Slaughter lines need to take off hocks and horns quickly, at one station, without a saw's bone dust. We need a hand-guided hydraulic hock and horn cutter that hangs from a balancer. One operator lays it round the leg and cuts. Both hands must be on the tool for the blade to move, and letting go with either must open it.

The plant's power unit supplies oil at 138 bar and 28.4 L/min through ISO 7241 size 10 couplings, and air at 6 bar through 6 mm tube. It cuts only while it receives an air signal from each hand, through 4 mm tube. The balancer takes a snap hook.

The cutting end is dipped in 82 °C water between animals, and the whole tool is hosed down daily. It is greased daily.

We build 150 a year in a small machine shop that makes food-plant equipment. The budget pays for dedicated tooling for one piece at most, and two fitters assemble by hand.

| Need | Target or limit |
|---|---|
| Leg or horn taken | up to 110 mm across |
| Cutting force at the middle of the opening | 30 kN or more |
| Cut and return | 2.5 s or less |
| Mass, with couplings and hanger | 27 kg or less |
| Squeeze to start a cut | 25 N or less at the fingers |
| Oil pressure borne without yielding | 1.5 times working pressure |
| Pull on either handle, any direction | 300 N |
| Frame life | 1 million cuts |
| Works cost | 5,000 dollars or less |

---

**What the cut asks for**

A 110 mm leg needs an opening with room to spare, so I take 127 mm between the hook's tip and the blade. The cut needs 30 kN at the edge, and the blade must finish past the whole throat or skin will hang on. At 28.4 L/min, 2.5 s allows 1.18 L of oil for a cut and return. The worst load is a stalled blade at full pressure, and the frame must bear repeated cuts a million times.

**A swinging blade against a hook**

A straight guillotine would work, but its blade needs two long slideways beside the bone, which pack with fat and are hard to rinse. Two moving jaws need a second linkage. One straight blade swinging across a fixed hook needs one greased pivot, and the hook traps the leg.

The throat has a 64 mm radius. The blade's edge lies 43 mm from the pivot. Closed, the throat's farthest point is 39.4 mm from the pivot, measured square to the edge, so the edge overlaps it by 3.6 mm.

**Where to push, and how hard**

The drive pin sits 151 mm from the pivot. At half that radius the stroke would halve, but so would the edge force. The oil allowance lets me keep the long lever.

At 138 bar a 56 mm bore gives 13.8 × 2,463 = 34 kN. As the edge passes the throat's centre, the rod acts 144 mm from the pivot and the bone 139 mm along the edge: 34 × 144 / 139 = 35 kN. A 50 mm bore would give 28 kN and miss. A 63 mm bore would load every pin and the frame 27% more for force that isn't asked for.

A 140 mm stroke swings the blade 56 degrees. Oil also draws it back, so no return spring works against the cut.

**Letting the cylinder rock**

The drive pin rises 54 mm during the stroke. With a fixed cylinder and a 150 mm link, the link would lean about 10 degrees each way and push the rod sideways with 6 kN. So the cylinder rocks instead, by about 13 degrees.

Pinning it at the rear would need a frame some 300 mm longer. Two 12 × 60 mm side plates of that length weigh 3.4 kg, more than the 2.5 kg I have left. Trunnions in the cylinder head keep the frame short. Each bronze trunnion bush carries 17,000 / (30 × 11.0) = 52 MPa.

**A frame without a weld in the load path**

The fork straddles the head, and a bracket on its roof carries the hook. The bracket is 20 mm thick and 84 mm wide. At its root, 61 mm above the trunnions, bending is 34,000 × 61 / (20 × 84² / 6) = 88 MPa. A weld there would be the first thing to crack, and milling from solid would start with an 18 kg block. The fork is therefore one 304 investment casting, and its wax die is the one tool the budget allows. It asks for 6 mm blends along the bracket's root and stock on the machined faces.

Two M14 fit bolts and two 12 mm dowels hold the hook. They share 34 kN × 112 mm = 3.8 kN m. Across the lower two holes, 82 mm above the trunnions, the bracket's net section sees 34,000 × 82 / 15,700 = 178 MPa, twice the root's stress.

**Keeping the blades together**

Hook and blade are laser cut from 15 mm 420 stainless plate, bevelled, hardened and ground to 14.5 mm. A 36 mm pivot pin with a 72 mm head presses through a bronze shim and keeps the blades from spreading. Its lock nut sets 0.1 mm of side play and can take up 1 mm of wear. Small facets on the hook's tip and behind the blade's toe lead the blade on.

The blade runs on bronze bushes. The drive bush carries 34,000 / (25 × 13.8) = 99 MPa in a stall, so it is greased daily and replaced as it wears. The clevis's far cheek ends in a wedge that pushes the cut piece aside.

**Holding and rinsing the oil side**

Head, barrel, rear cap and lock ring are turned from 304 and screwed together with M68 × 1.5 threads, which needs no tie rods to trap dirt. The most stressed wall is the head's socket, 65 mm inside and 75 mm outside. At 207 bar its hoop stress is 20.7 × (75² + 65²) / (75² − 65²) = 146 MPa, against a yield of 205.

The chromed 28 mm rod runs in a bronze gland, and the aluminium piston on PTFE bands, because stainless galls on stainless. What the wiper sheds leaves through a 14 mm hole under the head.

**Two hands, two air signals**

Each grip holds a small three-way valve worked by a lever, with a guard against knocks. The spool shuts the vent after 2 mm of travel and opens the supply after 2.7 mm, so air never blows straight through. A spring returns it even without air.

Air pushes on the 8 mm spool with 30 N and the spring with about 25 N. The spool is 17 mm from the lever's pivot and the fingers about 80 mm: 55 × 17 / 80 = 12 N.

One grip, knuckle, guard and lever design serves both sides, which keeps the cost down. Grips and knuckles are anodised aluminium. In 304 the two grips alone would weigh about 1.5 kg more. The handles stand on 11.5 mm 304 bars, laser cut and welded to the rear cap and the fork's cheek; these welds carry no cutting load.

**What we buy**

Seals, couplings, elbows, air fittings, grease nipples, fasteners and the hanger are standard. The static oil rings are 90 Shore nitrile, as they have no back-up rings.

**Putting it together**

1. Weld the lug to the fork before its final machining, and the post to the cap. Press in the dowels and the bushes.
2. Screw gland and barrel, with the lock ring on it, into the head, pass piston and rod through from the rear, and screw on the clevis.
3. Screw the cap home, back it off until the post stands upright, and lock it with the ring. Fit the elbows and couplings.
4. Hang the cylinder in the fork, then bolt on the hook.
5. Fit blade, shim and pivot pin, and set the play. Pin the clevis to the blade.
6. Add the finished handles and the hanger. Grease, bleed, and test each lever alone and then both.

**Check against the brief**

- Leg or horn: met, 127 mm opening.
- Edge force: met, 35 kN at the throat's middle. It falls towards the hook's tip, to about 23 kN at 200 mm from the pivot. Old, hard horns are to be tested.
- Cut and return: met, 0.60 L or 1.3 s of oil flow; this leaves 1.2 s for the valve to shift.
- Mass: met, 24.5 kg reckoned.
- Squeeze: met by calculation, about 12 N of the 25 N allowed, which leaves about 60 N at the spool for ring friction.
- Two hands: each valve vents its signal on release; that the power unit then opens the blade is to be tested.
- Hot dip and hosing: not shown; try the grease and the 420 steel in 82 °C water.
- Pressure: met for the cylinder, 146 MPa at 207 bar with the piston against its stop. Missed for the frame: a blade stalled at that pressure puts 267 MPa across the bracket's holes, so the bracket must grow from 20 to 28 mm thick, which brings it to 191 MPa.
- Handle pull: to be tested. The side bar sees 300 × 171 / 661 = 78 MPa.
- Frame life: to be tested. The 88 MPa at the bracket's root is nominal; in a stall, the stress in its blend may pass yield locally, as it may at the holes. The bracket must be thickened and its fatigue worked out before that test.
- Works cost: not costed. A single casting die, shared handle parts and standard fittings serve it.

I accept three more trade-offs. The 3.6 mm overlap is all there is for regrinding. The top handle rocks with the cylinder in the operator's hand. Cut edges on the plates, fork and grips need deburring by hand.

design.py (build123d, millimetres) builds the pieces and their assembly, and ends with product, the parts list, where each made piece names the folder of its shop programs. Its other words: bodies: what moves as one, the first standing still; joins: how the copies of a body hold; joints: a tree, each at 0 in the pose drawn; holds_by: the pair that keeps a setting, or hand, or load; stops: copies that meet at the end of a range; loops: pins that close a linkage; followers: pushed along until they touch; springs: their two ends; order: each copy with the way it comes from, and how far; show: about six seconds of the product at work; stands: false if it is held, hung or bolted down; mounted: what a wall, door or bench holds; in_place: wound, tied or threaded where it sits; yearly: how many are made in a year; spec: the ratings, loads, sizes and flows of such a product. Part 1 of 2:

FILE: design.py
"""Hydraulic hock and horn cutter: a blade, pushed by a rocking cylinder, swings across the throat of a hook."""
from math import acos, atan2, cos, hypot, radians, sin, tan

from build123d import *


# Cutting head. x runs back from the pivot, y up; corners are (x, y) or (x, y, radius).
TILT, PIVOT_HEIGHT = 16, 249  # the tool hangs nose down
PLATE, BLADE_T = 15, 14.5  # the blades are ground from the plate on both faces
OPENING, BLADE_R, THROAT_R = 127, 43, 64
TIP_X = -BLADE_R - OPENING
THROAT = (TIP_X + THROAT_R, -100)
THROAT_BEVEL = 11  # 45 degrees, on the hook's far face
CREST, TAIL_X, TAIL_TOP, TAIL_LOW, NOSE_X = (54, 33), 129, -6, -88, -217
HOOK = [(*CREST, 30), (NOSE_X, 48, 72), (NOSE_X, -115, 44), (TIP_X, -141, 6), (TIP_X, THROAT[1]), (THROAT[0], TAIL_LOW), (TAIL_X, TAIL_LOW, 3), (TAIL_X, TAIL_TOP, 8)]
FACET_AT, FACET_TURN, FACET_SLOPE = (TIP_X, -115), 28, 30  # leads the blade's toe onto the hook
BLADE_L, CROWN = 250, (0, -4)
BLADE = [(-BLADE_R, CROWN[1]), (-BLADE_R, -BLADE_L, 14), (14, -BLADE_L, 8), (BLADE_R, -200, 25), (BLADE_R, CROWN[1])]
EDGE_FROM, EDGE_TO, EDGE_ANGLE, EDGE_LAND = -42, -228, 33, 0.3
LEAD_FROM, LEAD_TURN, LEAD_SLOPE = -185, 9, 5  # a facet on the blade's far face lifts the end of the edge over the hook's tip
DRIVE = (16, -150)
BOLTS, BOLT_SHANK = [(62, -2), (112, -74)], 15  # DIN 609 fit bolts, which share the 3.8 kN m of a stalled cut with the dowels
DOWELS, DOWEL_D = [(112, -26), (62, -74)], 12
PITCH_PLAY = 0.06  # lets any hook on any fork, and is less than the 0.1 that each bolt and dowel gives under load
PIVOT_D, PIVOT_SEAT, PIVOT_THREAD, PIVOT_HEAD, PIVOT_HEAD_T, PIVOT_L = 36, 28, 24, 72, 7, 73  # journal, seat and nut
SHIM_D, SHIM_T, SIDE_PLAY, TAKE_UP = 68, 1, 0.1, 1  # the nut sets the play, and can take up so much wear
PEG_D, PEG_L, PEG_OUT, PEG_Z, KEYWAY_W = 6, 12, 3.5, 30, 6.2  # keys the pivot pin to the hook
DRIVE_D, DRIVE_PROUD, CROSS_D, CROSS_L = 25, 2.5, 5, 35  # a cross pin in the far cheek keys and keeps the drive pin
RUN, PIN_PLAY, TIGHT = 0.06, 0.04, 0.06  # play of sliding pieces and of ground pins; interference of a bush, by which its bore closes
TRUNNION_D = 30
PIVOT_BUSH, DRIVE_BUSH, TRUNNION_BUSH = (PIVOT_D, 42, 14.4), (DRIVE_D, 30, 14.4), (TRUNNION_D, 35, 12.3)  # bore, seat, length; hard-drawn CuSn8, greased
GREASE_Z, GREASE_D = 15, 3

# Cylinder. z runs back from the drive pin along the rod, x up.
DROOP, TRUNNION_Z = 4, 82
TRUNNION = (DRIVE[0] + TRUNNION_Z * cos(radians(DROOP)), DRIVE[1] - TRUNNION_Z * sin(radians(DROOP)))
BORE, ROD_D, STROKE, PISTON_L = 56, 28, 140, 40  # 34 kN at 138 bar
BARREL_D, CAP_D, CAP_L, LOCK_L = 75, 82, 62, 10
HEAD_Z, SEAM_Z, SOCKET = 50, 207, 31
PISTON_Z = SEAM_Z - SOCKET + STROKE
CAP_Z = PISTON_Z + PISTON_L - SOCKET  # screwed home; it is backed off by less than a turn to stand the handle upright, and the lock ring holds it there
HEAD_L, SPIGOT = SEAM_Z - HEAD_Z, SOCKET - 0.5
BARREL_L, REAR_SPIGOT = CAP_Z - SEAM_Z + 2 * SPIGOT, SPIGOT + LOCK_L + 0.5
RING_D, RING_L, HEAD_FLAT, HEAD_TOP, TOP_L, BUSH_DEPTH = 86, 55, 38, 30, 65, 12
RECESS_D, RECESS, DRAIN_D, DRAIN_Z, GLAND_L, GLAND_SEAT = 47, 30, 14, 21, 40, 42
NECK_D, GALLERY_D, GALLERY_Z, CHAMBER_D, CHAMBER_END = 30, 42, 93, 48, 52
BARREL_THREAD, GLAND_THREAD, PISTON_THREAD, CLEVIS_THREAD, FINE = 68, 45, 20, 18, 1.5
SEAL_SEAT, STUD = 65, 24
CLEVIS_D, CLEVIS_NECK, CLEVIS_R, CLEVIS_W, CLEVIS_L, SLOT_W, SLOT_END, SLOT_R = 48, 44, 18, 37, 64, 16, 56, 5.5
RAMP_Z, RAMP_SLOPE, RAMP_NOSE = -13.5, 30, -30  # the far cheek runs on as a wedge, which pushes the cut end aside
CROSS_Y = (CLEVIS_W + SLOT_W) / 4
ROD_L, ROD_FLATS, FLAT_L, FLAT_R = PISTON_Z - CLEVIS_L, 24, 10, 6  # for a spanner; they stay ahead of the wiper
EYE_Z, HEAD_PORT_Z, CAP_PORT_Z, BLEED_Z = 134, 158, 367, 363
PORT_SPOT, EYE_SPOT, BLEED_SPOT = (28, 3), (21, 1.5), (14, 2)  # spot faces: diameter, depth; the ports' to ISO 1179-1
GLAND_SLOT, PISTON_HOLES = (6, 2), (6, 6, 16)  # for a castle socket: width, depth; for a pin spanner: diameter, depth, radius
HOOK_HOLE, BARREL_HOLE_Z = (6, 3), SPIGOT + 15  # for a hook spanner, in barrel and lock ring: diameter, depth

# Tapped holes: thread, pitch, depth of thread, depth of drill, and the drill's point if it is flat
PORT, PORT_STUD, PORT_SOCKET = (16.66, 1.337, 18.5, 21), 12, 14.5  # G3/8, ISO 228
EYE_TAP, BLEED_TAP = (8, 1.25, 15, 17, 180), (8, 1, 10, 20)
GREASE_TAP = (6, 1, 8)
ROD_TAP, PISTON_TAP = ((d, FINE, STUD + 3, STUD + 7) for d in (CLEVIS_THREAD, PISTON_THREAD))
GRIP_TAP, AIR_TAP = (8, 1.25, 16, 18.5), (5, 0.8, 6.3, 7.6)

# Fork, about the trunnions. It is one casting with the bracket that carries the hook
FORK_R, FORK_TOP, FORK_W, FORK_GAP, FORK_ROOF, FORK_FILLET = 42, 61, 105, 77, 40, 14
FORK_RIDGE, FORK_EAVE, FORK_EDGE, BLEND = 33, 39, 8, 6
BRACKET_X, BRACKET_T, HOOK_SEAT = BLADE_R + 2, 20, -BLADE_T / 2
BRACKET_FACE = HOOK_SEAT + BRACKET_T
FORK_FRONT = BRACKET_X - TRUNNION[0]  # the roof and its blends run out to the bracket's front edge, which each cut pulls on
FRONT_ANGLE = atan2(FORK_TOP, FORK_FRONT) + acos(FORK_R / hypot(FORK_FRONT, FORK_TOP))  # where the leaning front meets the cheeks' round


def on_fork(x, y, *radius):
    return (x - TRUNNION[0], y - TRUNNION[1], *radius)


BRACKET = [(FORK_FRONT, FORK_TOP), (-FORK_R, FORK_ROOF), (FORK_R, FORK_ROOF), (FORK_R, FORK_TOP), (TAIL_X - TRUNNION[0], FORK_TOP, FORK_EDGE),
           on_fork(TAIL_X, TAIL_TOP, 8), on_fork(*CREST, 15), on_fork(BRACKET_X, CREST[1], 4)]
FLANGE_D, FLANGE_T, FLANGE_FLAT = 58, 5, 16.5  # the trunnion's flange, whose flat clears the lug's weld
FLANGE_SCREW, FLANGE_SINK, FLANGE_SCREWS = 6, 13.5, [(0, 21), (21, 0), (0, -21)]  # countersunk M6

# Handles. z runs along the grip from the knuckle's screw, x away from the guard.
TOP_HANDLE_AT, SIDE_HANDLE_AT, SIDE_ROLL, HANDLE_TILT = (127, 400), (78, -138, 112), 45, 15
STALK_W, STALK_T, POST_HEEL, M8_CLEAR = 30, 11.5, 10, 8.5
POST_TIE, LUG_TIE, TIE_D = (7, -68), (-40, 0), 5  # holes that take a tie for the air tubes
BODY_D, GRIP_D, GRIP_L, BODY_L, TAPER_L, FLANGE_L = 37, 32.5, 169, 42, 18, 5
RIBS, RIB_PITCH, RIB_FROM, RIB_R, RIB_DEPTH = 13, 7.5, 66, 2.5, 1
KNUCKLE_BACK, KNUCKLE_FRONT, KNUCKLE_SLOT, KNUCKLE_SEAT, SCREW_SINK, SCREW_ROOM = 24, 28, STALK_T + 0.1, 10, 8.5, 14
KEY_X, KEY_D, KEY_HOLE, KEY_CLEAR = 12, 4, 7, 4.2  # the dowel that lines up knuckle, guard and grip
STRIP, GUARD_W, GUARD_DROP, GUARD_SLOPE, GUARD_R = 2.5, 32, 68, 7.5, 12
GRIP_Z = KNUCKLE_FRONT + STRIP
GUARD_SPAN = GRIP_L + STRIP
LEVER_AT, LEVER_REST, LEVER_SWING = (-9.2, 43), 16, 17.3
LEVER_L, LEVER_W, LEVER_T, LEVER_TAIL, LEVER_DROP, EAR_R, EAR_HOLE = 130, 22, 3, 8.3, 10, 7, 4.1
EAR_GAP = LEVER_W + 2 * LEVER_T
TONGUE, NOTCH_X, NOTCH_END, NOTCH_R = EAR_GAP - 1, -1, 20.5, 5.5
TAIL_SEAT = LEVER_AT[0] - LEVER_DROP * cos(radians(LEVER_REST)) + LEVER_TAIL * sin(radians(LEVER_REST))  # the flat that the lever's tail rests on

# Three-way air valve, across the grip
VALVE_Z, VALVE_D, LAND_TOP, LAND_LOW, LEAD_IN = 60, 8, 1.6, -9.7, 0.5  # the rings enter the land by a 30 degree cone at each end, and cross no port
GUIDE_D, VENT_D = 11, 4
PLUG_THREAD, PLUG_PITCH, PLUG_TAP_END, PLUG_SEAT, PLUG_SEAL_D, PLUG_SEAL_END, PLUG_D = 12, 1, 6, 16, 12.4, 12.6, 15
PLUG_MOUTH, MOUTH_ANGLE, MOUTH_R = 13.2, 20, 0.2  # the plug's ring goes in by a lead-in with rounded edges, to ISO 3601-2, and seals below it
PLUG_HEAD, PLUG_L, PLUG_POCKET, PLUG_SLOT = 2.5, 8.2, 0.5, 1.5
AIR_X, AIR_FACE, AIR_POCKET, AIR_D = (5.8, -3.5), 15, 11, 2.2  # supply and signal ports
NOSE_R, NOSE_L, SPOOL_SEAT, SPOOL_RINGS = GUIDE_D / 2, 8.7, 24.6, (13.4, 22.8)  # the first ring shuts the vent after 2 mm of travel; the second opens the supply after 2.7
SPOOL_X, SPOOL_IN = (LEVER_AT[0] - (LEVER_DROP - NOSE_R) / cos(radians(lean)) - (VALVE_Z - LEVER_AT[1]) * tan(radians(lean)) - NOSE_R for lean in (LEVER_REST, LEVER_REST - LEVER_SWING))
SPRING_D, SPRING_WIRE, SPRING_L = 7.5, 0.9, PLUG_SEAT - PLUG_POCKET - SPOOL_X - SPOOL_SEAT

# Bought fittings and hanger
ELBOW_RISE, ELBOW_REACH, NIPPLE_L, PLUG_NOSE, PORT_SEAL_T = 26, 28, 17, 25, 2  # the couplings are drawn without their poppets
ELBOW_SKEW = 10  # the front hose passes the rear elbow on the far side
EYE_SHANK, EYE_RISE, EYE_R, EYE_WIRE, SHACKLE_R, SHACKLE_RISE, SHACKLE_WIRE = 13, 53, 11, 7, 11.5, 19, 6  # shank and collar to DIN 580
LINK_R, LINK_L, LINK_WIRE, SNAP_R, SNAP_L, SNAP_WIRE = 11, 34, 8, (9, 21), 66, 9  # the snap hook and its shut gate are one loop of wire


def mirrored(points, length):
    return [(d, length - z) for d, z in reversed(points)]


# Turned outlines are (diameter, z) or (diameter, z, radius)
PIVOT_FACE = PIVOT_HEAD_T + SHIM_T + BLADE_T + SIDE_PLAY  # where the hook begins
PIVOT_STEP, PIVOT_NECK = PIVOT_FACE - TAKE_UP, PIVOT_FACE + BLADE_T - TAKE_UP
PIVOT_PIN = [(PIVOT_HEAD - 2, 0), (PIVOT_HEAD, 1), (PIVOT_HEAD, PIVOT_HEAD_T), (PIVOT_D - PIN_PLAY, PIVOT_HEAD_T), (PIVOT_D - PIN_PLAY, PIVOT_STEP), (PIVOT_SEAT - 0.02, PIVOT_STEP),
             (PIVOT_SEAT - 0.02, PIVOT_NECK - 0.5), (PIVOT_SEAT - 1, PIVOT_NECK), (PIVOT_THREAD, PIVOT_NECK), (PIVOT_THREAD, PIVOT_L - 1.2), (PIVOT_THREAD - 2.4, PIVOT_L)]
PIVOT_COVES, PIVOT_RELIEF = [(PIVOT_D - 2, PIVOT_HEAD_T + 1, 2), (PIVOT_SEAT - 2, PIVOT_STEP + 1, 2)], (PIVOT_THREAD - 2.4, PIVOT_NECK + 1.5, 3)
DRIVE_L, DRIVE_MIDDLE = DRIVE_PROUD + CLEVIS_W, DRIVE_PROUD + CLEVIS_W / 2
DRIVE_PIN = [(DRIVE_D - 2, 0), (DRIVE_D - PIN_PLAY, 1), (DRIVE_D - PIN_PLAY, DRIVE_L - 1), (DRIVE_D - 1.2, DRIVE_L)]
CHEEK = (FORK_W - FORK_GAP) / 2
TRUNNION_L = CHEEK + BUSH_DEPTH
TRUNNION_PIN = [(FLANGE_D - 1, -FLANGE_T), (FLANGE_D, 0.5 - FLANGE_T), (FLANGE_D, 0), (TRUNNION_D - PIN_PLAY, 0), (TRUNNION_D - PIN_PLAY, TRUNNION_L - 0.5), (TRUNNION_D - 1, TRUNNION_L)]
TRUNNION_COVE = (TRUNNION_D - 2, 1, 2)
BARREL_SOCKET = [(BARREL_THREAD, 0), (BARREL_THREAD, 18), (BARREL_THREAD - FINE, 18), (SEAL_SEAT, 20), (SEAL_SEAT, SOCKET)]
SOCKET_RELIEF = (BARREL_THREAD + 0.5, 15, 18)
HEAD = [(RING_D - 6, 0), (RING_D, 3), (RING_D, RING_L - 2), (RING_D - 4, RING_L), (BARREL_D, RING_L), (BARREL_D, HEAD_L - 0.8), (BARREL_D - 1.6, HEAD_L)]
HEAD_FRONT = [(RECESS_D, 0), (RECESS_D, RECESS), (GLAND_THREAD, RECESS), (GLAND_THREAD, RECESS + 21), (GLAND_THREAD - FINE, RECESS + 21),
              (GLAND_SEAT, RECESS + 23), (GLAND_SEAT, RECESS + GLAND_L), (NECK_D, RECESS + GLAND_L)]
HEAD_REAR = [(NECK_D, GALLERY_Z), (GALLERY_D, GALLERY_Z)] + mirrored(BARREL_SOCKET + [(GALLERY_D, SOCKET)], HEAD_L)
HEAD_RELIEFS = [(GLAND_THREAD + 0.5, RECESS + 18, RECESS + 21), (SOCKET_RELIEF[0], HEAD_L - SOCKET_RELIEF[2], HEAD_L - SOCKET_RELIEF[1])]
BARREL_ENDS = [[(SEAL_SEAT - 1, 0), (SEAL_SEAT - RUN, 1.5), (SEAL_SEAT - RUN, 14), (BARREL_THREAD, 15.5), (BARREL_THREAD, end), (BARREL_D - 1.6, end), (BARREL_D, end + 0.8)]
               for end in (SPIGOT, REAR_SPIGOT)]
BARREL_MOUTH = [(BORE + 1.6, 0), (BORE, 3)]
BARREL_GROOVE, BARREL_RELIEFS = (SEAL_SEAT - 4, 3.5, 6.9), [(BARREL_THREAD - 2.4, end - 3, end) for end in (SPIGOT, REAR_SPIGOT)]
LOCK_RING = [(CAP_D - 3, 0), (CAP_D, 1.5), (CAP_D, LOCK_L - 1), (CAP_D - 2, LOCK_L)]
CAP = [(CAP_D - 2, 0), (CAP_D, 1), (CAP_D, CAP_L, 3), (CAP_D - 8, CAP_L)]
CAP_BORE = BARREL_SOCKET + [(CHAMBER_D, SOCKET), (CHAMBER_D, CHAMBER_END), (0, CHAMBER_END)]
GLAND = [(GLAND_THREAD - 2, 0), (GLAND_THREAD, 1), (GLAND_THREAD, 17), (GLAND_SEAT - RUN, 18.5), (GLAND_SEAT - RUN, GLAND_L - 1.5), (GLAND_SEAT - 1, GLAND_L)]
GLAND_GROOVE, WIPER_GROOVE, CUP_GROOVE = (GLAND_SEAT - 4, 32, 35.4), (ROD_D + 8, 3, 8), (ROD_D + 7, 22, 27.5)
WIPER_MOUTH = ROD_D + 5.5  # open in front, to ISO 6195 type A
GLAND_BORE = [(WIPER_MOUTH, 0), (WIPER_MOUTH, WIPER_GROOVE[2]), (ROD_D, WIPER_GROOVE[2]), (ROD_D, GLAND_L - 2), (ROD_D + 1.2, GLAND_L)]
PISTON = [(BORE - 2.5, 0), (BORE - 0.5, 1), (BORE - 0.5, PISTON_L - 1), (BORE - 2.5, PISTON_L)]
PISTON_GROOVE = (BORE - 11, PISTON_L / 2 - 2.1, PISTON_L / 2 + 2.1)  # ISO 7425-1
BAND_GROOVES = [(BORE - 3, z, z + 9.7) for z in (4, PISTON_L - 13.7)]
ROD = [(ROD_D - 1.6, 0), (ROD_D - 0.1, 2), (ROD_D - 0.1, ROD_L), (PISTON_THREAD, ROD_L), (PISTON_THREAD, ROD_L + STUD - 1.2), (PISTON_THREAD - 2.4, ROD_L + STUD)]
ROD_RELIEF = (PISTON_THREAD - 2.4, ROD_L, ROD_L + 3)
ROD_FLAT = [(ROD_FLATS / 2, 0), (ROD_FLATS / 2, FLAT_L, FLAT_R), (ROD_FLATS / 2 + FLAT_R * tan(radians(30)), FLAT_L + FLAT_R)]  # it ends in a ramp, for the seals to pass
CLEVIS = [(CLEVIS_D, RAMP_NOSE - 1), (CLEVIS_D, 20), (CLEVIS_NECK, 40), (CLEVIS_NECK, CLEVIS_L - 1), (CLEVIS_NECK - 2, CLEVIS_L),
          (CLEVIS_THREAD, CLEVIS_L), (CLEVIS_THREAD, CLEVIS_L + STUD - 1.2), (CLEVIS_THREAD - 2.4, CLEVIS_L + STUD)]
CLEVIS_RELIEF = (CLEVIS_THREAD - 2.4, CLEVIS_L, CLEVIS_L + 3)
GRIP = [(BODY_D - 1, 0), (BODY_D, 0.5), (BODY_D, BODY_L), (GRIP_D, BODY_L + TAPER_L), (GRIP_D, GRIP_L - FLANGE_L - 4), (BODY_D, GRIP_L - FLANGE_L), (BODY_D, GRIP_L - 0.5), (BODY_D - 1, GRIP_L)]
RIB_COVES = [(GRIP_D - 2 * RIB_DEPTH, RIB_FROM + k * RIB_PITCH, 2 * RIB_R) for k in range(RIBS)]
KNUCKLE = [(BODY_D - 22, -KNUCKLE_BACK), (BODY_D, -KNUCKLE_BACK, 10), (BODY_D, KNUCKLE_FRONT - 0.5), (BODY_D - 1, KNUCKLE_FRONT)]
SPOOL = [(0, 0), (GUIDE_D - RUN, 0, NOSE_R - RUN), (GUIDE_D - RUN, NOSE_L), (VALVE_D - RUN, NOSE_L), (VALVE_D - RUN, SPOOL_SEAT), (5, SPOOL_SEAT), (5, SPOOL_SEAT + 4)]
SPOOL_GROOVES = [(VALVE_D - 0.6, *SPOOL_RINGS), *((VALVE_D - 2.6, z - 1, z + 1) for z in SPOOL_RINGS), (5, SPOOL_RINGS[0] + 1.8, SPOOL_RINGS[1] - 1.8)]
PLUG = [(PLUG_D - 1, -PLUG_HEAD), (PLUG_D, 0.5 - PLUG_HEAD), (PLUG_D, 0), (PLUG_THREAD, 0), (PLUG_THREAD, PLUG_L - 0.7), (PLUG_THREAD - 1.4, PLUG_L)]
PLUG_BORE, PLUG_GROOVE = [(0, PLUG_POCKET), (8, PLUG_POCKET), (8, PLUG_L)], (10, 1, 3.2)


def outline(corners):
    """A flat face through corners, rounded where they give a radius."""
    with BuildSketch() as sketch:
        Polygon(*[c[:2] for c in corners], align=None)
        for x, y, radius in (c for c in corners if len(c) == 3):
            fillet(sketch.vertices().sort_by_distance((x, y, 0))[0], radius)
    return sketch.sketch


def turned(outside, bore=(), grooves=(), recesses=(), coves=()):
    """A body about z, with square grooves and round coves outside, and recesses in its bore."""
    bore = bore or [(0, z) for d, z in (outside[0], outside[-1]) if d]
    with BuildPart() as part:
        with BuildSketch(Plane.XZ):
            add(outline([(d / 2, *rest) for d, *rest in [*outside, *reversed(bore)]]))
            for side, cuts in ((Align.MIN, grooves), (Align.MAX, recesses)):
                for d, start, end in cuts:
                    with Locations((d / 2, start)):
                        Rectangle(d / 2, end - start, align=(side, Align.MIN), mode=Mode.SUBTRACT)
            for d, z, width in coves:
                with Locations(((d + width) / 2, z)):
                    Circle(width / 2, mode=Mode.SUBTRACT)
        revolve(axis=Axis.Z)
    return part.part


def tapped(d, pitch, depth, drilled, point=140):
    """The room of a tapped hole that goes down from z = 0."""
    return turned([(0, -drilled - (d - pitch) / 2 * tan(radians(90 - point / 2))), (d - pitch, -drilled), (d - pitch, -depth), (d, -depth), (d, 0)])


def face(origin, normal):
    return Plane(origin, z_dir=normal).location


DOWN, UP = (Align.CENTER, Align.CENTER, Align.MAX), (Align.CENTER, Align.CENTER, Align.MIN)


def hook_outline(throat=THROAT_R):
    with BuildSketch() as sketch:
        add(outline(HOOK))
        with Locations(THROAT):
            Circle(throat, mode=Mode.SUBTRACT)
        fillet(sketch.vertices().sort_by_distance((-BLADE_R, TAIL_LOW, 0))[0], 5)
    return sketch.sketch


def make_hook():
    with BuildPart() as hook:
        extrude(hook_outline(), BLADE_T, dir=(0, 0, 1))
        Hole(PIVOT_SEAT / 2)
        with BuildSketch():
            SlotCenterPoint((0, -PIVOT_SEAT / 2), (0, -PIVOT_SEAT / 2 - PEG_OUT), KEYWAY_W)
        extrude(amount=BLADE_T, mode=Mode.SUBTRACT)
        with Locations(*BOLTS):
            Hole((BOLT_SHANK + PITCH_PLAY) / 2)
        with Locations(*DOWELS):
            Hole((DOWEL_D + PITCH_PLAY) / 2)
        with Locations(THROAT):
            Cone(THROAT_R + THROAT_BEVEL, THROAT_R, THROAT_BEVEL, align=UP, mode=Mode.SUBTRACT)
        with Locations(Pos(*FACET_AT, BLADE_T) * Rot(Z=FACET_TURN) * Rot(X=FACET_SLOPE)):
            Box(90, 40, 20, align=(Align.CENTER, Align.MAX, Align.MIN), mode=Mode.SUBTRACT)
    return hook.part


def blade_outline():
    with BuildSketch() as sketch:
        add(outline(BLADE))
        with Locations(CROWN):
            Circle(BLADE_R)
    return sketch.sketch

def make_blade():
    with BuildPart() as blade:
        extrude(blade_outline(), BLADE_T, dir=(0, 0, 1))
        Hole(PIVOT_BUSH[1] / 2)
        with Locations(DRIVE):
            Hole(DRIVE_BUSH[1] / 2)
        with Locations(Pos(-BLADE_R, EDGE_TO, EDGE_LAND) * Rot(Y=-EDGE_ANGLE)):
            Box(40, EDGE_FROM - EDGE_TO, 20, align=Align.MIN, mode=Mode.SUBTRACT)
        with Locations(Pos(-BLADE_R, LEAD_FROM) * Rot(Z=LEAD_TURN) * Rot(Y=LEAD_SLOPE)):
            Box(20, 90, 5, align=Align.MAX, mode=Mode.SUBTRACT)
    return blade.part


def bush_outlines(bore, seat, length):
    return [(seat + TIGHT, 0), (seat + TIGHT, length - 1), (seat - 0.6, length)], [(bore + TIGHT + wider, z) for wider, z in ((0.6, 0), (0, 0.3), (0, length - 0.3), (0.6, length))]


def make_pivot_bush():
    return turned(*bush_outlines(*PIVOT_BUSH))


def make_drive_bush():
    return turned(*bush_outlines(*DRIVE_BUSH))


def make_trunnion_bush():
    return turned(*bush_outlines(*TRUNNION_BUSH))


def make_shim():
    with BuildPart() as shim:
        Cylinder(SHIM_D / 2, SHIM_T, align=UP)
        Hole(PIVOT_D / 2 + 0.25)
    return shim.part


def make_pivot_pin():
    with BuildPart() as pin:
        add(turned(PIVOT_PIN, coves=[*PIVOT_COVES, PIVOT_RELIEF]))
        add(tapped(*GREASE_TAP, GREASE_Z + 2), rotation=(180, 0, 0), mode=Mode.SUBTRACT)
        with Locations(face((0, 0, GREASE_Z), (0, 1, 0))):
            Cylinder(GREASE_D / 2, PIVOT_D, align=UP, mode=Mode.SUBTRACT)
        with Locations(PEG_SEAT):
            Cylinder(PEG_D / 2, PEG_L, align=UP, mode=Mode.SUBTRACT)
    return pin.part


def make_drive_pin():
    with BuildPart() as pin:
        add(turned(DRIVE_PIN))
        add(tapped(*GREASE_TAP, DRIVE_MIDDLE + 2), rotation=(180, 0, 0), mode=Mode.SUBTRACT)
        for z, d in ((DRIVE_MIDDLE, GREASE_D), (DRIVE_MIDDLE + CROSS_Y, CROSS_D)):
            with Locations(face((0, 0, z), (1, 0, 0))):
                Hole(d / 2)
    return pin.part


def make_trunnion():
    """The cheek's bore takes the shear and the flange the tilt. Grease goes right through, and out along the bush."""
    with BuildPart() as pin:
        add(turned(TRUNNION_PIN, coves=[TRUNNION_COVE]))
        with Locations((-FLANGE_FLAT, 0, 0)):
            Box(FLANGE_D, FLANGE_D, FLANGE_D, align=(Align.MAX, Align.CENTER, Align.CENTER), mode=Mode.SUBTRACT)
        with Locations(face((0, 0, -FLANGE_T), (0, 0, -1))):
            add(tapped(*GREASE_TAP, FLANGE_T + TRUNNION_L), mode=Mode.SUBTRACT)
        with Locations(*[face((*p, -FLANGE_T), (0, 0, -1)) for p in FLANGE_SCREWS]):
            CounterSinkHole(FLANGE_SCREW / 2 + 0.3, FLANGE_SINK / 2, counter_sink_angle=90)
    return pin.part


def fork_body(stock=0):
    """With stock inside the fork and on the hook's seat, it is the casting."""
    near, far = ([(s * FORK_W / 2, -FORK_R), (s * FORK_W / 2, FORK_EAVE, FORK_EDGE), (s * FORK_RIDGE, FORK_TOP, FORK_EDGE), (z, FORK_TOP, BLEND), (z, FORK_TOP + FORK_EDGE)]
                 for s, z in ((1, BRACKET_FACE), (-1, HOOK_SEAT - stock)))
    tangent = (FORK_R * cos(FRONT_ANGLE), FORK_R * sin(FRONT_ANGLE))
    with BuildPart() as fork:
        with BuildSketch(Plane.ZY):
            add(outline(near + far[::-1]))
        extrude(amount=FORK_W, both=True)
        with BuildSketch():
            with BuildLine():
                ThreePointArc(tangent, (0, -FORK_R), (FORK_R, 0))
                Polyline((FORK_R, 0), (FORK_R, FORK_TOP), (FORK_FRONT, FORK_TOP), tangent)
            make_face()
            add(outline(BRACKET))
        extrude(amount=FORK_W, both=True, mode=Mode.INTERSECT)
        with BuildSketch(Plane.ZY), Locations((0, FORK_ROOF - stock)):
            RectangleRounded(FORK_GAP - 2 * stock, 3 * FORK_R, FORK_FILLET, align=(Align.CENTER, Align.MAX))
        extrude(amount=FORK_W, both=True, mode=Mode.SUBTRACT)
        with BuildSketch(Plane.XY.offset(HOOK_SEAT - stock)):
            add(outline(BRACKET))
        extrude(amount=BRACKET_T + stock, dir=(0, 0, 1))
    return fork.part


FORK_BOLTS, FORK_DOWELS = [on_fork(*p) for p in BOLTS], [on_fork(*p) for p in DOWELS]
FORK_SCREWS = [tuple(Vector(p).rotate(Axis.Z, -SIDE_ROLL))[:2] for p in FLANGE_SCREWS]


def make_fork():
    with BuildPart() as fork:
        add(fork_body())
        Hole(TRUNNION_D / 2)
        for places, d in ((FORK_SCREWS, FLANGE_SCREW), (FORK_BOLTS, BOLT_SHANK + PITCH_PLAY), (FORK_DOWELS, DOWEL_D - 0.02)):
            with Locations(*places):
                Hole(d / 2)
    return fork.part


def spot_faced(spot, hole):
    """The room of a tapped hole whose seat, at z = 0, is sunk in a round wall."""
    d, depth = spot
    return tapped(*hole) + turned([(d, 0), (d, 2 * depth)])


PEG_SEAT = face((0, PIVOT_SEAT / 2 + PEG_OUT - PEG_L, PEG_Z), (0, 1, 0))
EYE_SEAT = face((BARREL_D / 2 - EYE_SPOT[1], 0, EYE_Z - HEAD_Z), (1, 0, 0))
HEAD_PORT = Plane((PORT_SPOT[1] - BARREL_D / 2, 0, HEAD_PORT_Z - HEAD_Z), (0, 0, 1), (-1, 0, 0)).location
CAP_PORT = Plane((PORT_SPOT[1] - CAP_D / 2, 0, CAP_PORT_Z - CAP_Z), (0, 0, 1), (-1, 0, 0)).location
BLEED_SEAT = face((0, CAP_D / 2 - BLEED_SPOT[1], BLEED_Z - CAP_Z), (0, 1, 0))


def make_cylinder_head():
    with BuildPart() as head:
        add(turned(HEAD, HEAD_FRONT + HEAD_REAR, recesses=HEAD_RELIEFS))
        with Locations((HEAD_TOP, 0, 0)):  # clears the fork's roof as the cylinder rocks
            Box(RING_D, RING_D, TOP_L, align=(Align.MIN, Align.CENTER, Align.MIN), mode=Mode.SUBTRACT)
        with Locations(*[face((0, s * HEAD_FLAT, TRUNNION_Z - HEAD_Z), (0, s, 0)) for s in (1, -1)]):
            Box(RING_D, RING_D, 10, align=UP, mode=Mode.SUBTRACT)
            Cylinder(TRUNNION_BUSH[1] / 2, BUSH_DEPTH, align=DOWN, mode=Mode.SUBTRACT)
        with Locations(face((0, 0, DRAIN_Z), (-1, 0, 0))):  # what the wiper sheds is washed out here
            Cylinder(DRAIN_D / 2, RING_D, align=UP, mode=Mode.SUBTRACT)
        add([EYE_SEAT * spot_faced(EYE_SPOT, EYE_TAP), HEAD_PORT * spot_faced(PORT_SPOT, PORT)], mode=Mode.SUBTRACT)
    return head.part


def make_barrel():
    (front, rear), (front_relief, rear_relief) = BARREL_ENDS, BARREL_RELIEFS
    rear_grooves = [(d, BARREL_L - end, BARREL_L - start) for d, start, end in (BARREL_GROOVE, rear_relief)]
    with BuildPart() as barrel:
        add(turned(front + mirrored(rear, BARREL_L), BARREL_MOUTH + mirrored(BARREL_MOUTH, BARREL_L), [BARREL_GROOVE, front_relief, *rear_grooves]))
        with Locations(face((0, -BARREL_D / 2, BARREL_HOLE_Z), (0, -1, 0))):
            Cylinder(HOOK_HOLE[0] / 2, HOOK_HOLE[1], align=DOWN, mode=Mode.SUBTRACT)
    return barrel.part


def make_lock_ring():
    with BuildPart() as ring:
        add(turned(LOCK_RING, [(BARREL_THREAD, 0), (BARREL_THREAD, LOCK_L)]))
        with Locations(*[face((s * CAP_D / 2, 0, LOCK_L / 2), (s, 0, 0)) for s in (1, -1)]):
            Cylinder(HOOK_HOLE[0] / 2, HOOK_HOLE[1], align=DOWN, mode=Mode.SUBTRACT)
    return ring.part


def make_rear_cap():
    with BuildPart() as cap:
        add(turned(CAP, CAP_BORE + [(0, CAP_L)], recesses=[SOCKET_RELIEF]))
        add([CAP_PORT * spot_faced(PORT_SPOT, PORT), BLEED_SEAT * spot_faced(BLEED_SPOT, BLEED_TAP)], mode=Mode.SUBTRACT)
    return cap.part


def make_gland():
    with BuildPart() as gland:
        add(turned(GLAND, GLAND_BORE, [GLAND_GROOVE], [WIPER_GROOVE, CUP_GROOVE]))
        with PolarLocations(0, 2, angular_range=180):
            Box(2 * GLAND_THREAD, *GLAND_SLOT, align=UP, mode=Mode.SUBTRACT)
    return gland.part


def make_piston():
    d, depth, radius = PISTON_HOLES
    with BuildPart() as piston:
        add(turned(PISTON, grooves=[PISTON_GROOVE, *BAND_GROOVES]))
        add(tapped(*PISTON_TAP), rotation=(180, 0, 0), mode=Mode.SUBTRACT)
        with Locations((0, 0, PISTON_L)), PolarLocations(radius, 2):
            Cylinder(d / 2, depth, align=DOWN, mode=Mode.SUBTRACT)
    return piston.part


def make_rod():
    with BuildPart() as rod:
        add(turned(ROD, grooves=[ROD_RELIEF]))
        add(tapped(*ROD_TAP), rotation=(180, 0, 0), mode=Mode.SUBTRACT)
        with BuildSketch(Plane.YZ):
            add(outline([*ROD_FLAT, (ROD_D, 0)]))
            mirror(about=Plane.YZ)
        extrude(amount=ROD_D, both=True, mode=Mode.SUBTRACT)
    return rod.part


def make_clevis():
    with BuildPart() as clevis:
        for side, nose in ((1, 0), (-1, RAMP_NOSE + CLEVIS_R)):
            with BuildSketch(Plane.XZ), Locations((0, nose)):
                Circle(CLEVIS_R)
                Rectangle(2 * CLEVIS_R, 2 * CLEVIS_L, align=(Align.CENTER, Align.MIN))
            extrude(amount=CLEVIS_W / 2, dir=(0, side, 0))
        add(turned(CLEVIS, grooves=[CLEVIS_RELIEF]), mode=Mode.INTERSECT)
        with BuildSketch(Plane.YZ), Locations((0, SLOT_END)):
            RectangleRounded(SLOT_W, 2 * SLOT_END, SLOT_R, align=(Align.CENTER, Align.MAX))
        extrude(amount=CLEVIS_D, both=True, mode=Mode.SUBTRACT)
        with Locations(Pos(0, -CLEVIS_W / 2, RAMP_Z) * Rot(X=RAMP_SLOPE)):
            Box(CLEVIS_D, CLEVIS_R, CLEVIS_L, align=(Align.CENTER, Align.MAX, Align.MAX), mode=Mode.SUBTRACT)
        with Locations(face((0, 0, 0), (0, 1, 0))):
            Hole(DRIVE_D / 2)
        with Locations(face((0, -CROSS_Y, 0), (1, 0, 0))):
            Hole(CROSS_D / 2)
    return clevis.part


def leaning(x, y, *radius):
    """A corner of a post's head, which lies square to the grip."""
    return (*tuple(Vector(x, y).rotate(Axis.Z, HANDLE_TILT))[:2], *radius)


# Post and lug: x runs the way of the grip from the screw. Their flat fronts bear on the knuckle's slot, so the handles can't turn.
HALF = STALK_W / 2
POST_X, POST_Y = TOP_HANDLE_AT[1] - CAP_Z - CAP_L, CAP_D / 2 - TOP_HANDLE_AT[0]  # the cap's rear corner, which the post's heel wraps
POST = [(POST_X - POST_HEEL, POST_Y - POST_HEEL, 3), (POST_X, POST_Y - POST_HEEL), (POST_X, POST_Y, 3), (POST_X + STALK_W - POST_HEEL, POST_Y),
        leaning(HALF, -BODY_D / 2), leaning(HALF, HALF, 2), leaning(-HALF, HALF, 14)]
LUG_FOOT = FORK_W / 2 - SIDE_HANDLE_AT[2]
LUG = [(LUG_FOOT, HALF), (LUG_FOOT, -HALF), (HALF / cos(radians(HANDLE_TILT)) + HALF * tan(radians(HANDLE_TILT)), -HALF, 2),
       (HALF / cos(radians(HANDLE_TILT)) - HALF * tan(radians(HANDLE_TILT)), HALF, 2)]


def stalk(corners, tie):
    with BuildPart() as part:
        extrude(outline(corners), STALK_T / 2, both=True)
        Hole(M8_CLEAR / 2)
        with Locations(tie):
            Hole(TIE_D / 2)
    return part.part


def make_post():
    return stalk(POST, POST_TIE)


def make_lug():
    return stalk(LUG, LUG_TIE)


def make_knuckle():
    with BuildPart() as knuckle:
        add(turned(KNUCKLE))
        with Locations((0, 0, HALF)):
            Box(BODY_D, KNUCKLE_SLOT, 2 * BODY_D, align=DOWN, mode=Mode.SUBTRACT)
        with Locations((0, 0, HALF + SCREW_SINK)):
            Cylinder(SCREW_ROOM / 2, 2 * BODY_D, align=DOWN, mode=Mode.SUBTRACT)
        Hole(M8_CLEAR / 2)
        with PolarLocations(KEY_X, 2):
            Hole(KEY_D / 2 + 0.01)
        with Locations(face((0, KNUCKLE_SEAT, 0), (0, 1, 0))):
            Cylinder(SCREW_ROOM / 2, BODY_D, align=UP, mode=Mode.SUBTRACT)
            Cylinder(M8_CLEAR / 2, KNUCKLE_SEAT, align=DOWN, mode=Mode.SUBTRACT)
            Cylinder(4, BODY_D, align=DOWN, mode=Mode.SUBTRACT)  # M8
    return knuckle.part


CONE_L = LEAD_IN / tan(radians(30))
MOUTH_FOOT = PLUG_SEAT - (PLUG_MOUTH - PLUG_SEAL_D) / 2 / tan(radians(MOUTH_ANGLE))
VALVE_BORE = [(GUIDE_D, -BODY_D), (GUIDE_D, LAND_LOW), (VALVE_D + 2 * LEAD_IN, LAND_LOW), (VALVE_D, LAND_LOW + CONE_L), (VALVE_D, LAND_TOP - CONE_L), (VALVE_D + 2 * LEAD_IN, LAND_TOP),
              (PLUG_THREAD - PLUG_PITCH, LAND_TOP), (PLUG_THREAD - PLUG_PITCH, PLUG_TAP_END), (PLUG_THREAD, PLUG_TAP_END), (PLUG_THREAD, PLUG_SEAL_END),
              (PLUG_SEAL_D, PLUG_SEAL_END), (PLUG_SEAL_D, MOUTH_FOOT, MOUTH_R), (PLUG_MOUTH, PLUG_SEAT, MOUTH_R), (PLUG_D + 0.4, PLUG_SEAT), (PLUG_D + 0.4, BODY_D)]

def make_grip():
    """The air ways go right through, so that the fittings can stand on either side."""
    valve = VALVE_Z - GRIP_Z
    with BuildPart() as grip:
        add(turned(GRIP, coves=RIB_COVES))
        with Locations(face((0, 0, 0), (0, 0, -1)), (0, 0, GRIP_L)):
            add(tapped(*GRIP_TAP), mode=Mode.SUBTRACT)
        with Locations((KEY_X, 0, 0)):
            Cylinder(KEY_D / 2 - 0.01, KEY_HOLE, align=UP, mode=Mode.SUBTRACT)
        with Locations(face((0, 0, valve), (1, 0, 0))):
            add(turned(VALVE_BORE), mode=Mode.SUBTRACT)
        with Locations(*[face((0, side * GUIDE_D / 2, valve), (1, 0, 0)) for side in (1, -1)]):  # flutes that vent the signal past the spool's head
            add(turned([(VENT_D, -BODY_D), (VENT_D, LAND_LOW - 1, VENT_D / 2 - 0.01), (0, LAND_LOW - 1)]), mode=Mode.SUBTRACT)
        for side in (1, -1):
            with BuildSketch(Plane.XZ.offset(side * TONGUE / 2)), Locations((NOTCH_X, NOTCH_END)):  # room for the lever's ear
                RectangleRounded(BODY_D, BODY_D, NOTCH_R, align=Align.MAX)
            extrude(amount=side * BODY_D, mode=Mode.SUBTRACT)
            with BuildSketch(Plane.XZ.offset(side * AIR_FACE)), Locations((sum(AIR_X) / 2, valve)):
                SlotCenterToCenter(AIR_X[0] - AIR_X[1], AIR_POCKET)
            extrude(amount=side * BODY_D, mode=Mode.SUBTRACT)
            with Locations(*[face((x, side * AIR_FACE, valve), (0, side, 0)) for x in AIR_X]):
                add(tapped(*AIR_TAP), mode=Mode.SUBTRACT)
                Cylinder(AIR_D / 2, AIR_FACE, align=DOWN, mode=Mode.SUBTRACT)
        with Locations((TAIL_SEAT, 0, 0)):
            Box(BODY_D, BODY_D, LEVER_AT[1] - GRIP_Z, align=(Align.MAX, Align.CENTER, Align.MIN), mode=Mode.SUBTRACT)
        with Locations(face((LEVER_AT[0], 0, LEVER_AT[1] - GRIP_Z), (0, 1, 0))):
            Hole(KEY_D / 2 - 0.01)
    return grip.part


GUARD_LINE = [(0, 0), (-GUARD_DROP, 0), (-GUARD_DROP - GUARD_SPAN * tan(radians(GUARD_SLOPE)), GUARD_SPAN), (0, GUARD_SPAN)]


def make_guard():
    with BuildPart() as guard:
        with BuildSketch(Plane.XZ):
            with BuildLine():
                FilletPolyline(*GUARD_LINE, radius=GUARD_R + STRIP / 2)
            trace(line_width=STRIP)
        extrude(amount=GUARD_W / 2, both=True)
        with Locations((0, 0, 0), (0, 0, GUARD_SPAN)):
            Cylinder(BODY_D / 2, STRIP)
        Hole(M8_CLEAR / 2)
        with Locations((KEY_X, 0, 0)):
            Cylinder(KEY_CLEAR / 2, STRIP, mode=Mode.SUBTRACT)
    return guard.part


LEVER = [(-LEVER_TAIL, LEVER_W / 2), (LEVER_L, LEVER_W / 2, 8), (LEVER_L, -LEVER_W / 2, 8), (-LEVER_TAIL, -LEVER_W / 2)]


def make_lever():
    """Its tail rests against the grip; squeezed, it lies on the grip's shoulder and on the ribs."""
    with BuildPart() as lever:
        with BuildSketch(Plane.YZ), Locations((0, -LEVER_DROP)):
            with Locations((0, -LEVER_T)):
                RectangleRounded(EAR_GAP + 2 * LEVER_T, 3 * LEVER_DROP, 2 * LEVER_T, align=(Align.CENTER, Align.MIN))
            RectangleRounded(EAR_GAP, 3 * LEVER_DROP, LEVER_T, align=(Align.CENTER, Align.MIN), mode=Mode.SUBTRACT)
        extrude(amount=EAR_R, both=True)
        with BuildSketch(Plane.XZ):
            Circle(EAR_R)
            Rectangle(2 * EAR_R, 2 * LEVER_DROP, align=(Align.CENTER, Align.MAX))
            Circle(EAR_HOLE / 2, mode=Mode.SUBTRACT)
        extrude(amount=EAR_GAP, both=True, mode=Mode.INTERSECT)
        with BuildSketch(Plane.XY.offset(-LEVER_DROP - LEVER_T)):
            add(outline(LEVER))
        extrude(amount=LEVER_T, dir=(0, 0, 1))
    return lever.part


def make_spool():
    return turned(SPOOL, grooves=SPOOL_GROOVES)


def make_valve_plug():
    with BuildPart() as plug:
        add(turned(PLUG, [(0, -PLUG_HEAD)] + PLUG_BORE, [PLUG_GROOVE]))
        with Locations((0, 0, -PLUG_HEAD)):
            Box(PLUG_D, PLUG_SLOT, PLUG_SLOT, align=UP, mode=Mode.SUBTRACT)
    return plug.part


def make_spring():
    return turned([(SPRING_D, 0), (SPRING_D, SPRING_L)], [(SPRING_D - 2 * SPRING_WIRE, 0), (SPRING_D - 2 * SPRING_WIRE, SPRING_L)])


# Bought parts
def with_hexagon(body, flats, start, end, bore=0):
    with BuildPart() as part:
        add(body)
        with BuildSketch(Plane.XY.offset(start)):
            RegularPolygon(flats / 2, 6, major_radius=False)
        extrude(amount=end - start)
        if bore:
            Hole(bore / 2)
    return part.part


def rods(*steps):
    """Cylinders in a row along z: (diameter, from, to)."""
    return turned([point for d, start, end in steps for point in ((d, start), (d, end))])


def fit_bolt(d, length, shank, flats, head):
    return with_hexagon(rods((d, -length, -shank), (BOLT_SHANK, -shank, 0)), flats, 0, head) & turned([(2 * flats, -length), (2 * flats, head - 0.3 * flats), (flats, head)])


def lock_nut(d, flats, body, height):
    return with_hexagon(rods((0.94 * flats, 0, height)), flats, 0, body, d)


def washer(bore, d, t):
    return turned([(d, 0), (d, t)], [(bore, 0), (bore, t)])


def dowel(d, length):
    return turned([(0.8 * d, 0), (d, d / 10), (d, length - d / 10), (0.8 * d, length)])


def socketed(body, key, top, depth):
    with BuildPart() as screw:
        add(body)
        with BuildSketch(Plane.XY.offset(top)):
            RegularPolygon(key / 2, 6, major_radius=False)
        extrude(amount=-depth, mode=Mode.SUBTRACT)
    return screw.part


def o_ring(bore, cord):
    return Torus((bore + cord) / 2, cord / 2)


def make_rod_seal():
    heel, lips = CUP_GROOVE[0], 4.8
    return turned([(heel, 0), (heel, 2), (heel + 0.6, lips), (heel - 1.8, lips), (ROD_D + 3.5, 2.5), (ROD_D + 1.8, lips)], [(ROD_D, 0), (ROD_D, 2), (ROD_D - 0.6, lips)])


def make_wiper():
    d, start, end = WIPER_GROOVE
    return turned([(ROD_D + 0.8, 0), (ROD_D + 4, start), (d + 0.2, start), (d + 0.2, end - 0.4)], [(ROD_D - 0.6, 0), (ROD_D + 1.5, start), (ROD_D + 1.5, end - 0.4)])


def make_piston_ring():
    return Pos(Z=-1.7) * washer(PISTON_GROOVE[0] - 0.8, BORE + 0.8, 3.4)


def make_guide_band():
    d, start, end = BAND_GROOVES[0]
    return Pos(Z=(start - end) / 2 + 0.1) * washer(d, BORE - 0.04, end - start - 0.2)  # a cut strip, drawn without its joint


def spring_pin(d, length):
    return dowel(d, length) - rods((d / 2, 0, length))


def make_elbow():
    with BuildPart() as elbow:
        add(with_hexagon(rods((PORT[0], -PORT_STUD, 0), (24, 0, 3), (22, 3, ELBOW_RISE)), 22, 3, 9))
        with Locations((0, 0, ELBOW_RISE)):
            Sphere(13)
        with Locations(face((0, 0, ELBOW_RISE), (1, 0, 0))):
            Cylinder(13.5, ELBOW_REACH, align=UP)
            add(rods((10, -5, ELBOW_REACH - PORT_SOCKET), (PORT[0], ELBOW_REACH - PORT_SOCKET, ELBOW_REACH)), mode=Mode.SUBTRACT)
        with Locations((0, 0, ELBOW_RISE)):
            Cylinder(4.5, 2 * ELBOW_RISE, align=DOWN, mode=Mode.SUBTRACT)
    return elbow.part


def make_nipple():
    return with_hexagon(rods((PORT[0], -PORT_STUD, 0), (24, 0, NIPPLE_L)), 27, 2.5, NIPPLE_L, 9) - rods((PORT[0], NIPPLE_L - PORT_SOCKET, NIPPLE_L))


def make_coupling_plug():
    return with_hexagon(rods((PORT[0], -PORT_STUD, 0), (24, 0, PLUG_NOSE), (19, PLUG_NOSE, PLUG_NOSE + 15)), 24, 12, PLUG_NOSE - 2, 9)


def make_coupling_socket():
    return with_hexagon(rods((PORT[0], -PORT_STUD, 0), (24, 0, 22), (32, 22, 48)), 24, 2, 16, 9) - rods((19, 30, 48))


def push_in_fitting(tube, d):
    return turned([(5, -4), (5, 0), (d, 0), (d, 10 + tube)], [(2.5, -4), (2.5, 4), (tube, 4), (tube, 10 + tube)])


def make_dust_cap():
    return turned([(25, 0), (25, 17, 4), (10, 17)], [(18.4, 0), (18.4, 15), (0, 15), (0, 17)])


def wire(path, d):
    with BuildPart() as part:
        with BuildSketch(Plane(path @ 0, z_dir=path % 0)):
            Circle(d / 2)
        sweep(path=path)
    return part.part


def ring(low, high, span, d):
    """A closed ring of round wire in the xz plane, hanging with its lowest wire at the origin."""
    lean = acos((high - low) / span)
    (x0, z0), (x1, z1) = ((r * sin(lean), centre - r * cos(lean)) for r, centre in ((low, low), (high, low + span)))
    with BuildLine(Plane.XZ) as path:
        ThreePointArc((-x0, z0), (0, 0), (x0, z0))
        Line((x0, z0), (x1, z1))
        ThreePointArc((x1, z1), (0, low + span + high), (-x1, z1))
        Line((-x1, z1), (-x0, z0))
    return wire(path.wire(), d)


def make_eye_bolt():
    with BuildPart() as eye:
        add(rods((8, -EYE_SHANK, 0), (20, 0, 4), (10, 4, EYE_RISE - EYE_R - 12), (14, EYE_RISE - EYE_R - 12, EYE_RISE - EYE_R - 5), (10, EYE_RISE - EYE_R - 5, EYE_RISE - EYE_R)))
        with Locations((0, 0, EYE_RISE)):
            Torus(EYE_R, EYE_WIRE / 2, rotation=(0, 90, 0))
    return eye.part


def make_shackle():
    with BuildLine(Plane.XZ) as bow:
        Line((-SHACKLE_R, 0), (-SHACKLE_R, SHACKLE_RISE))
        ThreePointArc((-SHACKLE_R, SHACKLE_RISE), (0, SHACKLE_RISE + SHACKLE_R), (SHACKLE_R, SHACKLE_RISE))
        Line((SHACKLE_R, SHACKLE_RISE), (SHACKLE_R, 0))
    with BuildPart() as shackle:
        add(wire(bow.wire(), SHACKLE_WIRE))
        with Locations(*[face((s * SHACKLE_R, 0, 0), (1, 0, 0)) for s in (1, -1)]):
            Cylinder(7, SHACKLE_WIRE + 1)
        with Locations(face((0, 0, 0), (1, 0, 0))):
            add(rods((SHACKLE_WIRE, -SHACKLE_R - 6, SHACKLE_R), (9, SHACKLE_R, SHACKLE_R + 10)))
    return shackle.part


# Frames
CUTTER = Pos(Z=PIVOT_HEIGHT) * Rot(Y=-TILT) * Rot(X=90)
CYLINDER = CUTTER * Pos(*DRIVE) * Rot(Z=-DROOP) * Plane((0, 0, 0), (0, 1, 0), (1, 0, 0)).location
POST_AT = CYLINDER * Plane((TOP_HANDLE_AT[0], 0, TOP_HANDLE_AT[1]), (0, 0, -1), (0, -1, 0)).location
LUG_AT = CUTTER * Pos(*SIDE_HANDLE_AT) * Rot(Z=-SIDE_ROLL) * Plane((0, 0, 0), (0, 0, 1), (-1, 0, 0)).location
HANDLES = [place * Rot(Z=HANDLE_TILT) * Plane((0, 0, 0), (0, 1, 0), (1, 0, 0)).location for place in (POST_AT, LUG_AT)]
KNUCKLES = [HANDLES[0] * Rot(Z=180), HANDLES[1]]
VALVES = [handle * Pos(Z=VALVE_Z) * Rot(Y=90) for handle in HANDLES]
LEVERS = [handle * Plane((LEVER_AT[0], 0, LEVER_AT[1]), (0, 0, 1), (1, 0, 0)).location * Rot(Y=LEVER_REST) for handle in HANDLES]
AIR_PORTS, AIR_BLANKS = ([knuckle * Pos(Z=VALVE_Z) * face((x * flip, s * AIR_FACE, 0), (0, s, 0)) for knuckle, flip in zip(KNUCKLES, (-1, 1)) for x in AIR_X] for s in (-1, 1))
HEAD_AT, CAP_AT, BARREL_AT = CYLINDER * Pos(Z=HEAD_Z), CYLINDER * Pos(Z=CAP_Z), CYLINDER * Pos(Z=SEAM_Z - SPIGOT)
GLAND_AT, PISTON_AT = HEAD_AT * Pos(Z=RECESS), CYLINDER * Pos(Z=PISTON_Z)
ON_SEAL = Pos(Z=PORT_SEAL_T)
ELBOWS = [CAP_AT * CAP_PORT, HEAD_AT * HEAD_PORT * ON_SEAL * Pos(Z=NIPPLE_L) * Rot(Z=-ELBOW_SKEW)]
SEALED_PORTS = [*(elbow * face((ELBOW_REACH, 0, ELBOW_RISE), (1, 0, 0)) for elbow in ELBOWS), HEAD_AT * HEAD_PORT]
PLUG_AT, SOCKET_AT, NIPPLE_AT = (port * ON_SEAL for port in SEALED_PORTS)
EYE_AT = HEAD_AT * Plane(EYE_SEAT.position, (0, 0, 1), (1, 0, 0)).location
SHACKLE_AT = Pos((EYE_AT * Pos(Z=EYE_RISE + EYE_R)).position) * Pos(Z=-(EYE_WIRE + SHACKLE_WIRE) / 2)
LINK_AT = SHACKLE_AT * Pos(Z=SHACKLE_RISE + SHACKLE_R - (SHACKLE_WIRE + LINK_WIRE) / 2)
SNAP_AT = LINK_AT * Pos(Z=2 * LINK_R + LINK_L - (LINK_WIRE + SNAP_WIRE) / 2)
NEAR, FAR, FLIP = BLADE_T / 2, -1.5 * BLADE_T, Rot(X=180)
PIVOT_AT = CUTTER * Pos(Z=PIVOT_FACE - NEAR) * FLIP
DRIVE_AT = CYLINDER * Plane((0, DRIVE_MIDDLE, 0), (1, 0, 0), (0, -1, 0)).location
TRUNNIONS = [CUTTER * Pos(*TRUNNION) * Rot(Z=-SIDE_ROLL) * side * Pos(Z=-FORK_W / 2) for side in (FLIP, Pos())]
FLANGES = [place * Pos(Z=-FLANGE_T) * FLIP for place in TRUNNIONS]


def middle(groove):
    return Pos(Z=(groove[1] + groove[2]) / 2)


if __name__ == "__main__":
    cap_screw = socketed(rods((8, -25, 0), (13, 0, 8)), 6, 8, 4.4)
    grip_screw = socketed(rods((8, -20, 0), (13, 0, 8)), 6, 8, 4.4)
    guard_screw = socketed(turned([(8, -16), (8, 0), (14, 0), (14, 0.8), (11.5, 2.8), (6, 4.4)]), 5, 4.4, 2.6)
    air_plug = socketed(rods((5, -4, 0), (8, 0, 2.5)), 2.5, 2.5, 2)
    flange_screw = socketed(turned([(FLANGE_SCREW, -16), (FLANGE_SCREW, -3.7), (13.4, 0)]), 4, 0, 2.5)
    grease_nipple = turned([(6, -6), (6, 0)], [(0, -6), (0, -2), (4.5, 0)])  # without its ball and driving slot
    bleed_nipple = with_hexagon(rods((8, -8, 0), (5, 0, 9), (6.5, 9, 13)), 10, 0, 5)
    trunnion, trunnion_bush, knuckle, grip, guard, lever = make_trunnion(), make_trunnion_bush(), make_knuckle(), make_grip(), make_guard(), make_lever()
    spool, valve_plug, spring, elbow = make_spool(), make_valve_plug(), make_spring(), make_elbow()
    assembly = Compound(children=[
        CUTTER * Pos(Z=FAR) * make_hook(),  # Hook-1
        CUTTER * Pos(Z=-NEAR) * make_blade(),  # Blade-1
        CUTTER * Pos(*TRUNNION) * make_fork(),  # Fork-1
        LUG_AT * make_lug(),  # Lug-1
        *[CUTTER * Pos(*p, BRACKET_FACE) * fit_bolt(14, 60, 33, 21, 8.8) for p in BOLTS],  # Bracket bolt
        *[CUTTER * Pos(*p, FAR) * FLIP * washer(15, 28, 2.5) for p in BOLTS],  # Bracket washer
        *[CUTTER * Pos(*p, FAR - 2.5) * FLIP * lock_nut(14, 21, 12.8, 17) for p in BOLTS],  # Bracket nut
        *[CUTTER * Pos(*p, BRACKET_FACE) * FLIP * dowel(DOWEL_D, 35) for p in DOWELS],  # Dowel
        PIVOT_AT * make_pivot_pin(),  # Pivot pin-1
        PIVOT_AT * PEG_SEAT * spring_pin(PEG_D, PEG_L),  # Pivot peg-1
        *[place * grease_nipple for place in (PIVOT_AT * FLIP, DRIVE_AT * FLIP, *FLANGES)],  # Grease nipple
        CUTTER * Pos(Z=NEAR + SIDE_PLAY) * make_shim(),  # Shim-1
        CUTTER * Pos(Z=PIVOT_BUSH[2] / 2) * FLIP * make_pivot_bush(),  # Pivot bush-1
        CUTTER * Pos(Z=FAR) * FLIP * washer(25, 44, 4),  # Pivot washer-1
        CUTTER * Pos(Z=FAR - 4) * FLIP * lock_nut(PIVOT_THREAD, 36, 21.5, 28.7),  # Pivot nut-1
        CUTTER * Pos(*DRIVE, DRIVE_BUSH[2] / 2) * FLIP * make_drive_bush(),  # Drive bush-1
        DRIVE_AT * make_drive_pin(),  # Drive pin-1
        CYLINDER * face((-CROSS_L / 2, -CROSS_Y, 0), (1, 0, 0)) * spring_pin(CROSS_D, CROSS_L),  # Cross pin-1
        *[place * trunnion for place in TRUNNIONS],  # Trunnion
        *[place * Pos(*p) * flange_screw for place in FLANGES for p in FLANGE_SCREWS],  # Trunnion screw
        *[CUTTER * face((*TRUNNION, s * (HEAD_FLAT - BUSH_DEPTH + TRUNNION_BUSH[2])), (0, 0, -s)) * trunnion_bush for s in (1, -1)],  # Trunnion bush
        HEAD_AT * make_cylinder_head(),  # Cylinder head-1
